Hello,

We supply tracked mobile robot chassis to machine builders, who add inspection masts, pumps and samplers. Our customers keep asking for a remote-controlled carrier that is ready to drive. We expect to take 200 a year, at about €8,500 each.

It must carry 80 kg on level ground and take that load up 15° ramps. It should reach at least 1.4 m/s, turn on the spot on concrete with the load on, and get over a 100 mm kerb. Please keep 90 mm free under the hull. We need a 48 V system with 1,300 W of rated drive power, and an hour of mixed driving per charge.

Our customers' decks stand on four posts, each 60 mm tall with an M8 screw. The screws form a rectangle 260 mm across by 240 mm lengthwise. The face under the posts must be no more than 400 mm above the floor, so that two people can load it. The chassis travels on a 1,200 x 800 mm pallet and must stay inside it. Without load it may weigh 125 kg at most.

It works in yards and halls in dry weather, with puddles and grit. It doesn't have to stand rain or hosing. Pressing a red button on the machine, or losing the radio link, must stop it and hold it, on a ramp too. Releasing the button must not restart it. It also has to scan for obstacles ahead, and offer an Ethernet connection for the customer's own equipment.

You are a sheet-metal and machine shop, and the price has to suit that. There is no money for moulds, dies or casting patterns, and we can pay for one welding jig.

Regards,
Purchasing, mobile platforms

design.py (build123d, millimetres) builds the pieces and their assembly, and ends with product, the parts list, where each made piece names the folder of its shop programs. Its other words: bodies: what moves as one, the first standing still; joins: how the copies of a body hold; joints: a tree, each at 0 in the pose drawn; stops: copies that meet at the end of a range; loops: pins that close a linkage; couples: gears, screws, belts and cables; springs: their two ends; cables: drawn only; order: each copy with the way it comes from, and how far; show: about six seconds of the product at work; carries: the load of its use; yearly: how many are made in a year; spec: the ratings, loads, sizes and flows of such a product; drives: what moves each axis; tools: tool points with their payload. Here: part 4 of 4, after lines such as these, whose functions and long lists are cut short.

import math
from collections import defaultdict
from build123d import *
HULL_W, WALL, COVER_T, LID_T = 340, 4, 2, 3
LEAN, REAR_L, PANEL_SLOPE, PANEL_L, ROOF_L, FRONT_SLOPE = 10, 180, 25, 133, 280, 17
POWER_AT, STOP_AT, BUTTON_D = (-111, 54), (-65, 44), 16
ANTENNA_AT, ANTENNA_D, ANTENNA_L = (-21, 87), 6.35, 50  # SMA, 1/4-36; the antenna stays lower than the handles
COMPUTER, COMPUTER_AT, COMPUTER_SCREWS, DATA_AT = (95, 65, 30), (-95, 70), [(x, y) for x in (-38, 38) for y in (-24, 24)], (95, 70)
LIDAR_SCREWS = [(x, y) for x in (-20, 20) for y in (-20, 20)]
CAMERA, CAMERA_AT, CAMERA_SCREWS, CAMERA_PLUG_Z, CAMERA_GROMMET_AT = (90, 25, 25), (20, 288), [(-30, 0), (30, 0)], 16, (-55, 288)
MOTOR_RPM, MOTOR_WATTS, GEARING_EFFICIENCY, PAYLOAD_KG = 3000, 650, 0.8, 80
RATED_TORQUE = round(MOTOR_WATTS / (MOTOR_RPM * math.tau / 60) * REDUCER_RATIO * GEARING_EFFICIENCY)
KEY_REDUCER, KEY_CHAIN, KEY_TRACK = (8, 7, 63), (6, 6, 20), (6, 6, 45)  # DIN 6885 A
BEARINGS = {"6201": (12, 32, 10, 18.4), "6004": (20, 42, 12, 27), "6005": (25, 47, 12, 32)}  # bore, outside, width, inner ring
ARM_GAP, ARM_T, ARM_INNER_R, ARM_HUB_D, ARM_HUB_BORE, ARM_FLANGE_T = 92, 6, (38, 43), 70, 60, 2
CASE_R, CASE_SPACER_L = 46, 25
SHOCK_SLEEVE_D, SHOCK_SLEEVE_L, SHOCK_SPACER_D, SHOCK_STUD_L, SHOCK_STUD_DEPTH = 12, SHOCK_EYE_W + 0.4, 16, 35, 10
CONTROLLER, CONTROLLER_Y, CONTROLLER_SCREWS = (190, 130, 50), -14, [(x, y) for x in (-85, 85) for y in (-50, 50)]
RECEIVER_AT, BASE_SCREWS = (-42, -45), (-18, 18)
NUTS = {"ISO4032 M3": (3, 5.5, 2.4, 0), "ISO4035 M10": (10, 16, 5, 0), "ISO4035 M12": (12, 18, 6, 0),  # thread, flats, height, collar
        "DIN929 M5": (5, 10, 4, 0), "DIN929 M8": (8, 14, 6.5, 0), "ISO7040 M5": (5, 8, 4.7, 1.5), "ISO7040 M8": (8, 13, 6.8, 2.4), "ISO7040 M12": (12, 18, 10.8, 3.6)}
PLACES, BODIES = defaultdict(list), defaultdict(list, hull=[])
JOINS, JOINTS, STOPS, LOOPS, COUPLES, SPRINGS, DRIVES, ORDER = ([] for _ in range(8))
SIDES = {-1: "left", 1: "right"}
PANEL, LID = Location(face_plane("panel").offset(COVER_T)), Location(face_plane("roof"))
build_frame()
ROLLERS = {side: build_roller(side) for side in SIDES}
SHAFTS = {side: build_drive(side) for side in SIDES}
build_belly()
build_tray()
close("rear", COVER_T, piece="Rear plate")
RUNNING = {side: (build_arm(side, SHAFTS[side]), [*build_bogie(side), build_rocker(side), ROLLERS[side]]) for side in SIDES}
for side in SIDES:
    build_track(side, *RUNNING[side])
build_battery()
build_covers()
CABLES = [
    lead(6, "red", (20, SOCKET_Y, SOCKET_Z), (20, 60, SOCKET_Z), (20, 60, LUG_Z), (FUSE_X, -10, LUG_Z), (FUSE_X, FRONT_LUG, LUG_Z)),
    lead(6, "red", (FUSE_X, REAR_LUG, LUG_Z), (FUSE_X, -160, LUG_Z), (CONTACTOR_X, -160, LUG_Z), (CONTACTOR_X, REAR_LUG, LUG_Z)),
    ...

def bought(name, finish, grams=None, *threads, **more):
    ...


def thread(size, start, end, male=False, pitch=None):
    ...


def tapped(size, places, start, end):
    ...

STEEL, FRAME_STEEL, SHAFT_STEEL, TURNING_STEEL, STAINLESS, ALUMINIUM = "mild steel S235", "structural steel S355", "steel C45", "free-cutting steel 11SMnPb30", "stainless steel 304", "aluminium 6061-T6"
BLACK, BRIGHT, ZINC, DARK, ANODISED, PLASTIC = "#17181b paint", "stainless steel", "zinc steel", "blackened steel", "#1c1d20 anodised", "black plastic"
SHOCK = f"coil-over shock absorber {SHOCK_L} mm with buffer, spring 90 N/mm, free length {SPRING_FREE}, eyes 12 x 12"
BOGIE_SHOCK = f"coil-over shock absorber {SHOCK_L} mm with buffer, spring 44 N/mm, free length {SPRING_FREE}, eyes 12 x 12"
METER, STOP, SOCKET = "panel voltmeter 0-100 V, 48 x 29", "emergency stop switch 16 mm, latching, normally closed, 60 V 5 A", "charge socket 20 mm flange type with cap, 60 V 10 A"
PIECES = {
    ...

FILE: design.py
    "Shock body": bought(SHOCK, "aluminium", 90),
    "Shock rod": bought(SHOCK, "chrome", 60),
    "Shock sleeve": bought(SHOCK, ZINC, 6, material="steel"),
    "Shock spring": bought(SHOCK, "black paint", 90, material="spring steel"),
    "Shock buffer": bought(SHOCK, "black rubber", 3, material="TPU"),
    "Bogie shock body": bought(BOGIE_SHOCK, "aluminium", 90),
    "Bogie shock rod": bought(BOGIE_SHOCK, "chrome", 60),
    "Bogie shock spring": bought(BOGIE_SHOCK, "black paint", 65, material="spring steel"),
    "Bogie shock buffer": bought(BOGIE_SHOCK, "black rubber", 3, material="TPU"),
    "Tension spring": bought("die spring ISO 10243, heavy, 25 x 12.5, free length 89, 83 N/mm", "#c0281e paint", 130, material="spring steel"),
    "Battery": bought("lithium battery pack 48 V 30 Ah with protection board, thermistor and carrying handle", "#2a62b8 plastic", 10000),
    "Controller": bought("two-channel brushless motor controller 48 V 50 A, with pulse and serial inputs and an isolated brake output", "aluminium", 1200, *tapped(5, CONTROLLER_SCREWS, 0, 8)),
    "Computer": bought("fanless embedded computer, 18 to 60 V 15 W, with two USB ports, Ethernet and a serial port", "aluminium", 250, *tapped(4, COMPUTER_SCREWS, 0, -10)),
    "Data socket": bought("Ethernet panel socket M12 with cap, thread M16 x 1", BRIGHT, 20, thread(BUTTON_D, (0, 0, 0), (0, 0, -12), True, 1)),
    "Bypass diode": bought("diode module 200 V 60 A with insulated base", PLASTIC, 40, *tapped(4, [(0, y) for y in BASE_SCREWS], 0, 8)),
    "Contactor": bought("DC contactor 100 A, coil 48 V", PLASTIC, 190, *tapped(4, [(0, y) for y in BASE_SCREWS], 0, 8)),
    "Fuse": bought("fuse 58 V 50 A in bolt-down holder", PLASTIC, 60, *tapped(4, [(0, y) for y in BASE_SCREWS], 0, 8)),
    **{f"{use} fuse": bought(f"fuse 58 V {amps} A in bolt-down holder", PLASTIC, 30, *tapped(4, [(0, y) for y in BASE_SCREWS], 0, 8)) for use, amps in (("Charge", 15), ("Control", 5), ("Precharge", 2))},
    "Receiver": bought("radio receiver 2.4 GHz 5 V, PWM outputs, with failsafe", PLASTIC, 15, material="ABS"),
    "Lidar": bought("scanning lidar 76 mm 5 V 2 W, USB", PLASTIC, 190, *tapped(3, LIDAR_SCREWS, 0, 6)),
    "Depth camera": bought("stereo depth camera 90 x 25 x 25, field 87 x 58 degrees, 0.3 to 3 m, 5 V 2 W, USB, with two M3 threads in its base", "aluminium", 75, *tapped(3, CAMERA_SCREWS, 0, 6)),
    "Fan": bought("fan 92 x 92 x 25, 12 V 3.6 W", PLASTIC, 110),
    "Voltmeter": bought(METER, PLASTIC, 18, material="ABS"),
    "Voltmeter window": bought(METER, "#6d5566 plastic", 2, material="acrylic"),
    "Power button": bought("latching metal push button 16 mm, 60 V 5 A", BRIGHT, 15, thread(BUTTON_D, (0, 0, 0), (0, 0, -20), True, 1)),
    "Stop body": bought(STOP, PLASTIC, 12, thread(BUTTON_D, (0, 0, 0), (0, 0, -12), True, 1)),
    "Stop button": bought(STOP, "#d3241f plastic", 5),
    "Button nut": bought("panel nut M16 x 1", ZINC, 3, thread(BUTTON_D, (0, 0, 0), (0, 0, 3), pitch=1)),
    "Charge socket": bought(SOCKET, PLASTIC, 25),
    "Charge cap": bought(SOCKET, "black rubber", 5, material="rubber EPDM"),

    "Antenna socket": bought("SMA bulkhead socket", "brass", 4, thread(ANTENNA_D, (0, 0, -COVER_T), (0, 0, 10), True, 0.706)),
    "Antenna nut": bought("SMA nut 1/4-36", "brass", 1, thread(ANTENNA_D, (0, 0, 0), (0, 0, 3), pitch=0.706)),
    "Antenna": bought("stub antenna 2.4 GHz with SMA plug", "black rubber", 6, thread(ANTENNA_D, (0, 0, 4), (0, 0, 10), pitch=0.706)),
    "Eye bolt": bought("eye bolt DIN 580 M8", BRIGHT, 55, thread(8, (0, 0, 0), (0, 0, -13), True), material=STAINLESS),
    "Weld nut": bought("hexagon weld nut DIN 929 M5", BLACK, 2, thread(5, (0, 0, 0), (0, 0, NUTS["DIN929 M5"][2])), material=STEEL),
    "Deck nut": bought("hexagon weld nut DIN 929 M8", BLACK, 6, thread(8, (0, 0, 0), (0, 0, NUTS["DIN929 M8"][2])), material=STEEL),
    "Shock stud": bought(f"ROD M8x{SHOCK_STUD_L}", ZINC),  # class 10.9
    "Grommet": bought("rubber grommet 10 mm", "black rubber", 1, material="rubber EPDM"),
    "Cable clip": bought("screw-on cable holder M5", PLASTIC, 3, thread(5, (0, 0, 0), (0, 0, 13)), material="PA6"),
    "Case spacer": bought("hexagon spacer M5 x 25, male and female", ZINC, 10, thread(5, (0, 0, 0), (0, 0, -ARM_T), True), thread(5, (0, 0, CASE_SPACER_L), (0, 0, CASE_SPACER_L - 12)), material="steel"),
    "Link bush": bought("flanged plain bush 20 x 23 x 6, oil-impregnated", "bronze", 7, material="sintered bronze"),
    "Arm bush": bought("flanged plain bush 55 x 60 x 20", "#3a3a3a plastic", 17, material="acetal (POM)"),
    "Bearing shim": bought("support washer DIN 988 12 x 18 x 2", "steel", 2, material="steel"),
    "Circlip": bought("circlip DIN 471 55 x 2", DARK, 11, material="spring steel", flexible=True),
    **{"Key {}x{}x{}".format(*key): bought("parallel key DIN 6885 A {} x {} x {}".format(*key), "steel", material=SHAFT_STEEL) for key in (KEY_REDUCER, KEY_CHAIN, KEY_TRACK)},
    **{f"{ring} ring {size}": bought(f"BEARING {size}", "steel") for size in BEARINGS for ring in ("Inner", "Outer")},  # all are 2RS, with lip seals and grease for life
    **{name: bought(f"{standard} {name.split()[-1]}", finish) for name in PLACES for start, standard, finish in (
        ("Screw M", "ISO4762", ZINC), ("Button screw", "ISO7380", BRIGHT), ("Sunk screw", "ISO10642", DARK), ("Set screw", "ISO4026", DARK), ("Bolt M", "ISO4017", ZINC), ("Nut M", "ISO4032", ZINC), ("Dowel", "ISO2338", "steel"),
        ("Thin nut", "ISO4035", ZINC), ("Lock nut", "ISO7040", ZINC), ("Washer M", "ISO7089", ZINC), ("Stud M", "STUD", ZINC), ("Standoff", "STANDOFF", ZINC)) if name.startswith(start)},
}
for name, piece in PIECES.items():
    if "folder" in piece:
        piece["folder"] = name.lower().replace(" ", "_")


SHOW = [{"move": {"left drive": left, "right drive": right}, "seconds": seconds, "steady": True} for left, right, seconds in (
    (-720, -720, 2),  # ahead
    (-1260, -180, 1.5),  # a turn on the spot
    (-1440, -720, 1.5),  # a curve to the left
    (-1080, -360, 1))]  # astern

product = {
    "name": "Tracked robot chassis",
    "yearly": 200,
    "pieces": PIECES,
    "bodies": dict(BODIES),
    "joins": JOINS,
    "joints": JOINTS,
    "stops": STOPS,
    "loops": LOOPS,
    "couples": COUPLES,
    "springs": SPRINGS,
    "drives": DRIVES,
    "tools": [{"on": "Lid-1", "at": tuple((LID * Pos(0, ROOF_L / 2, LID_T)).position), "payload_kg": PAYLOAD_KG}],
    "cables": CABLES,
    "order": ORDER,
    "show": SHOW,
    "carries": [{"on": ["Lid-1"], "newtons": PAYLOAD_KG * 9.81}],
    "spec": {"grams": 100000,
             "size": [1047, 718, 378], "volts": 48, "watts": 2 * MOTOR_WATTS, "run_hours": 1,
             "loads": [{"joint": f"{name} drive", "newton_metres": 2 * RATED_TORQUE} for name in SIDES.values()]},
}
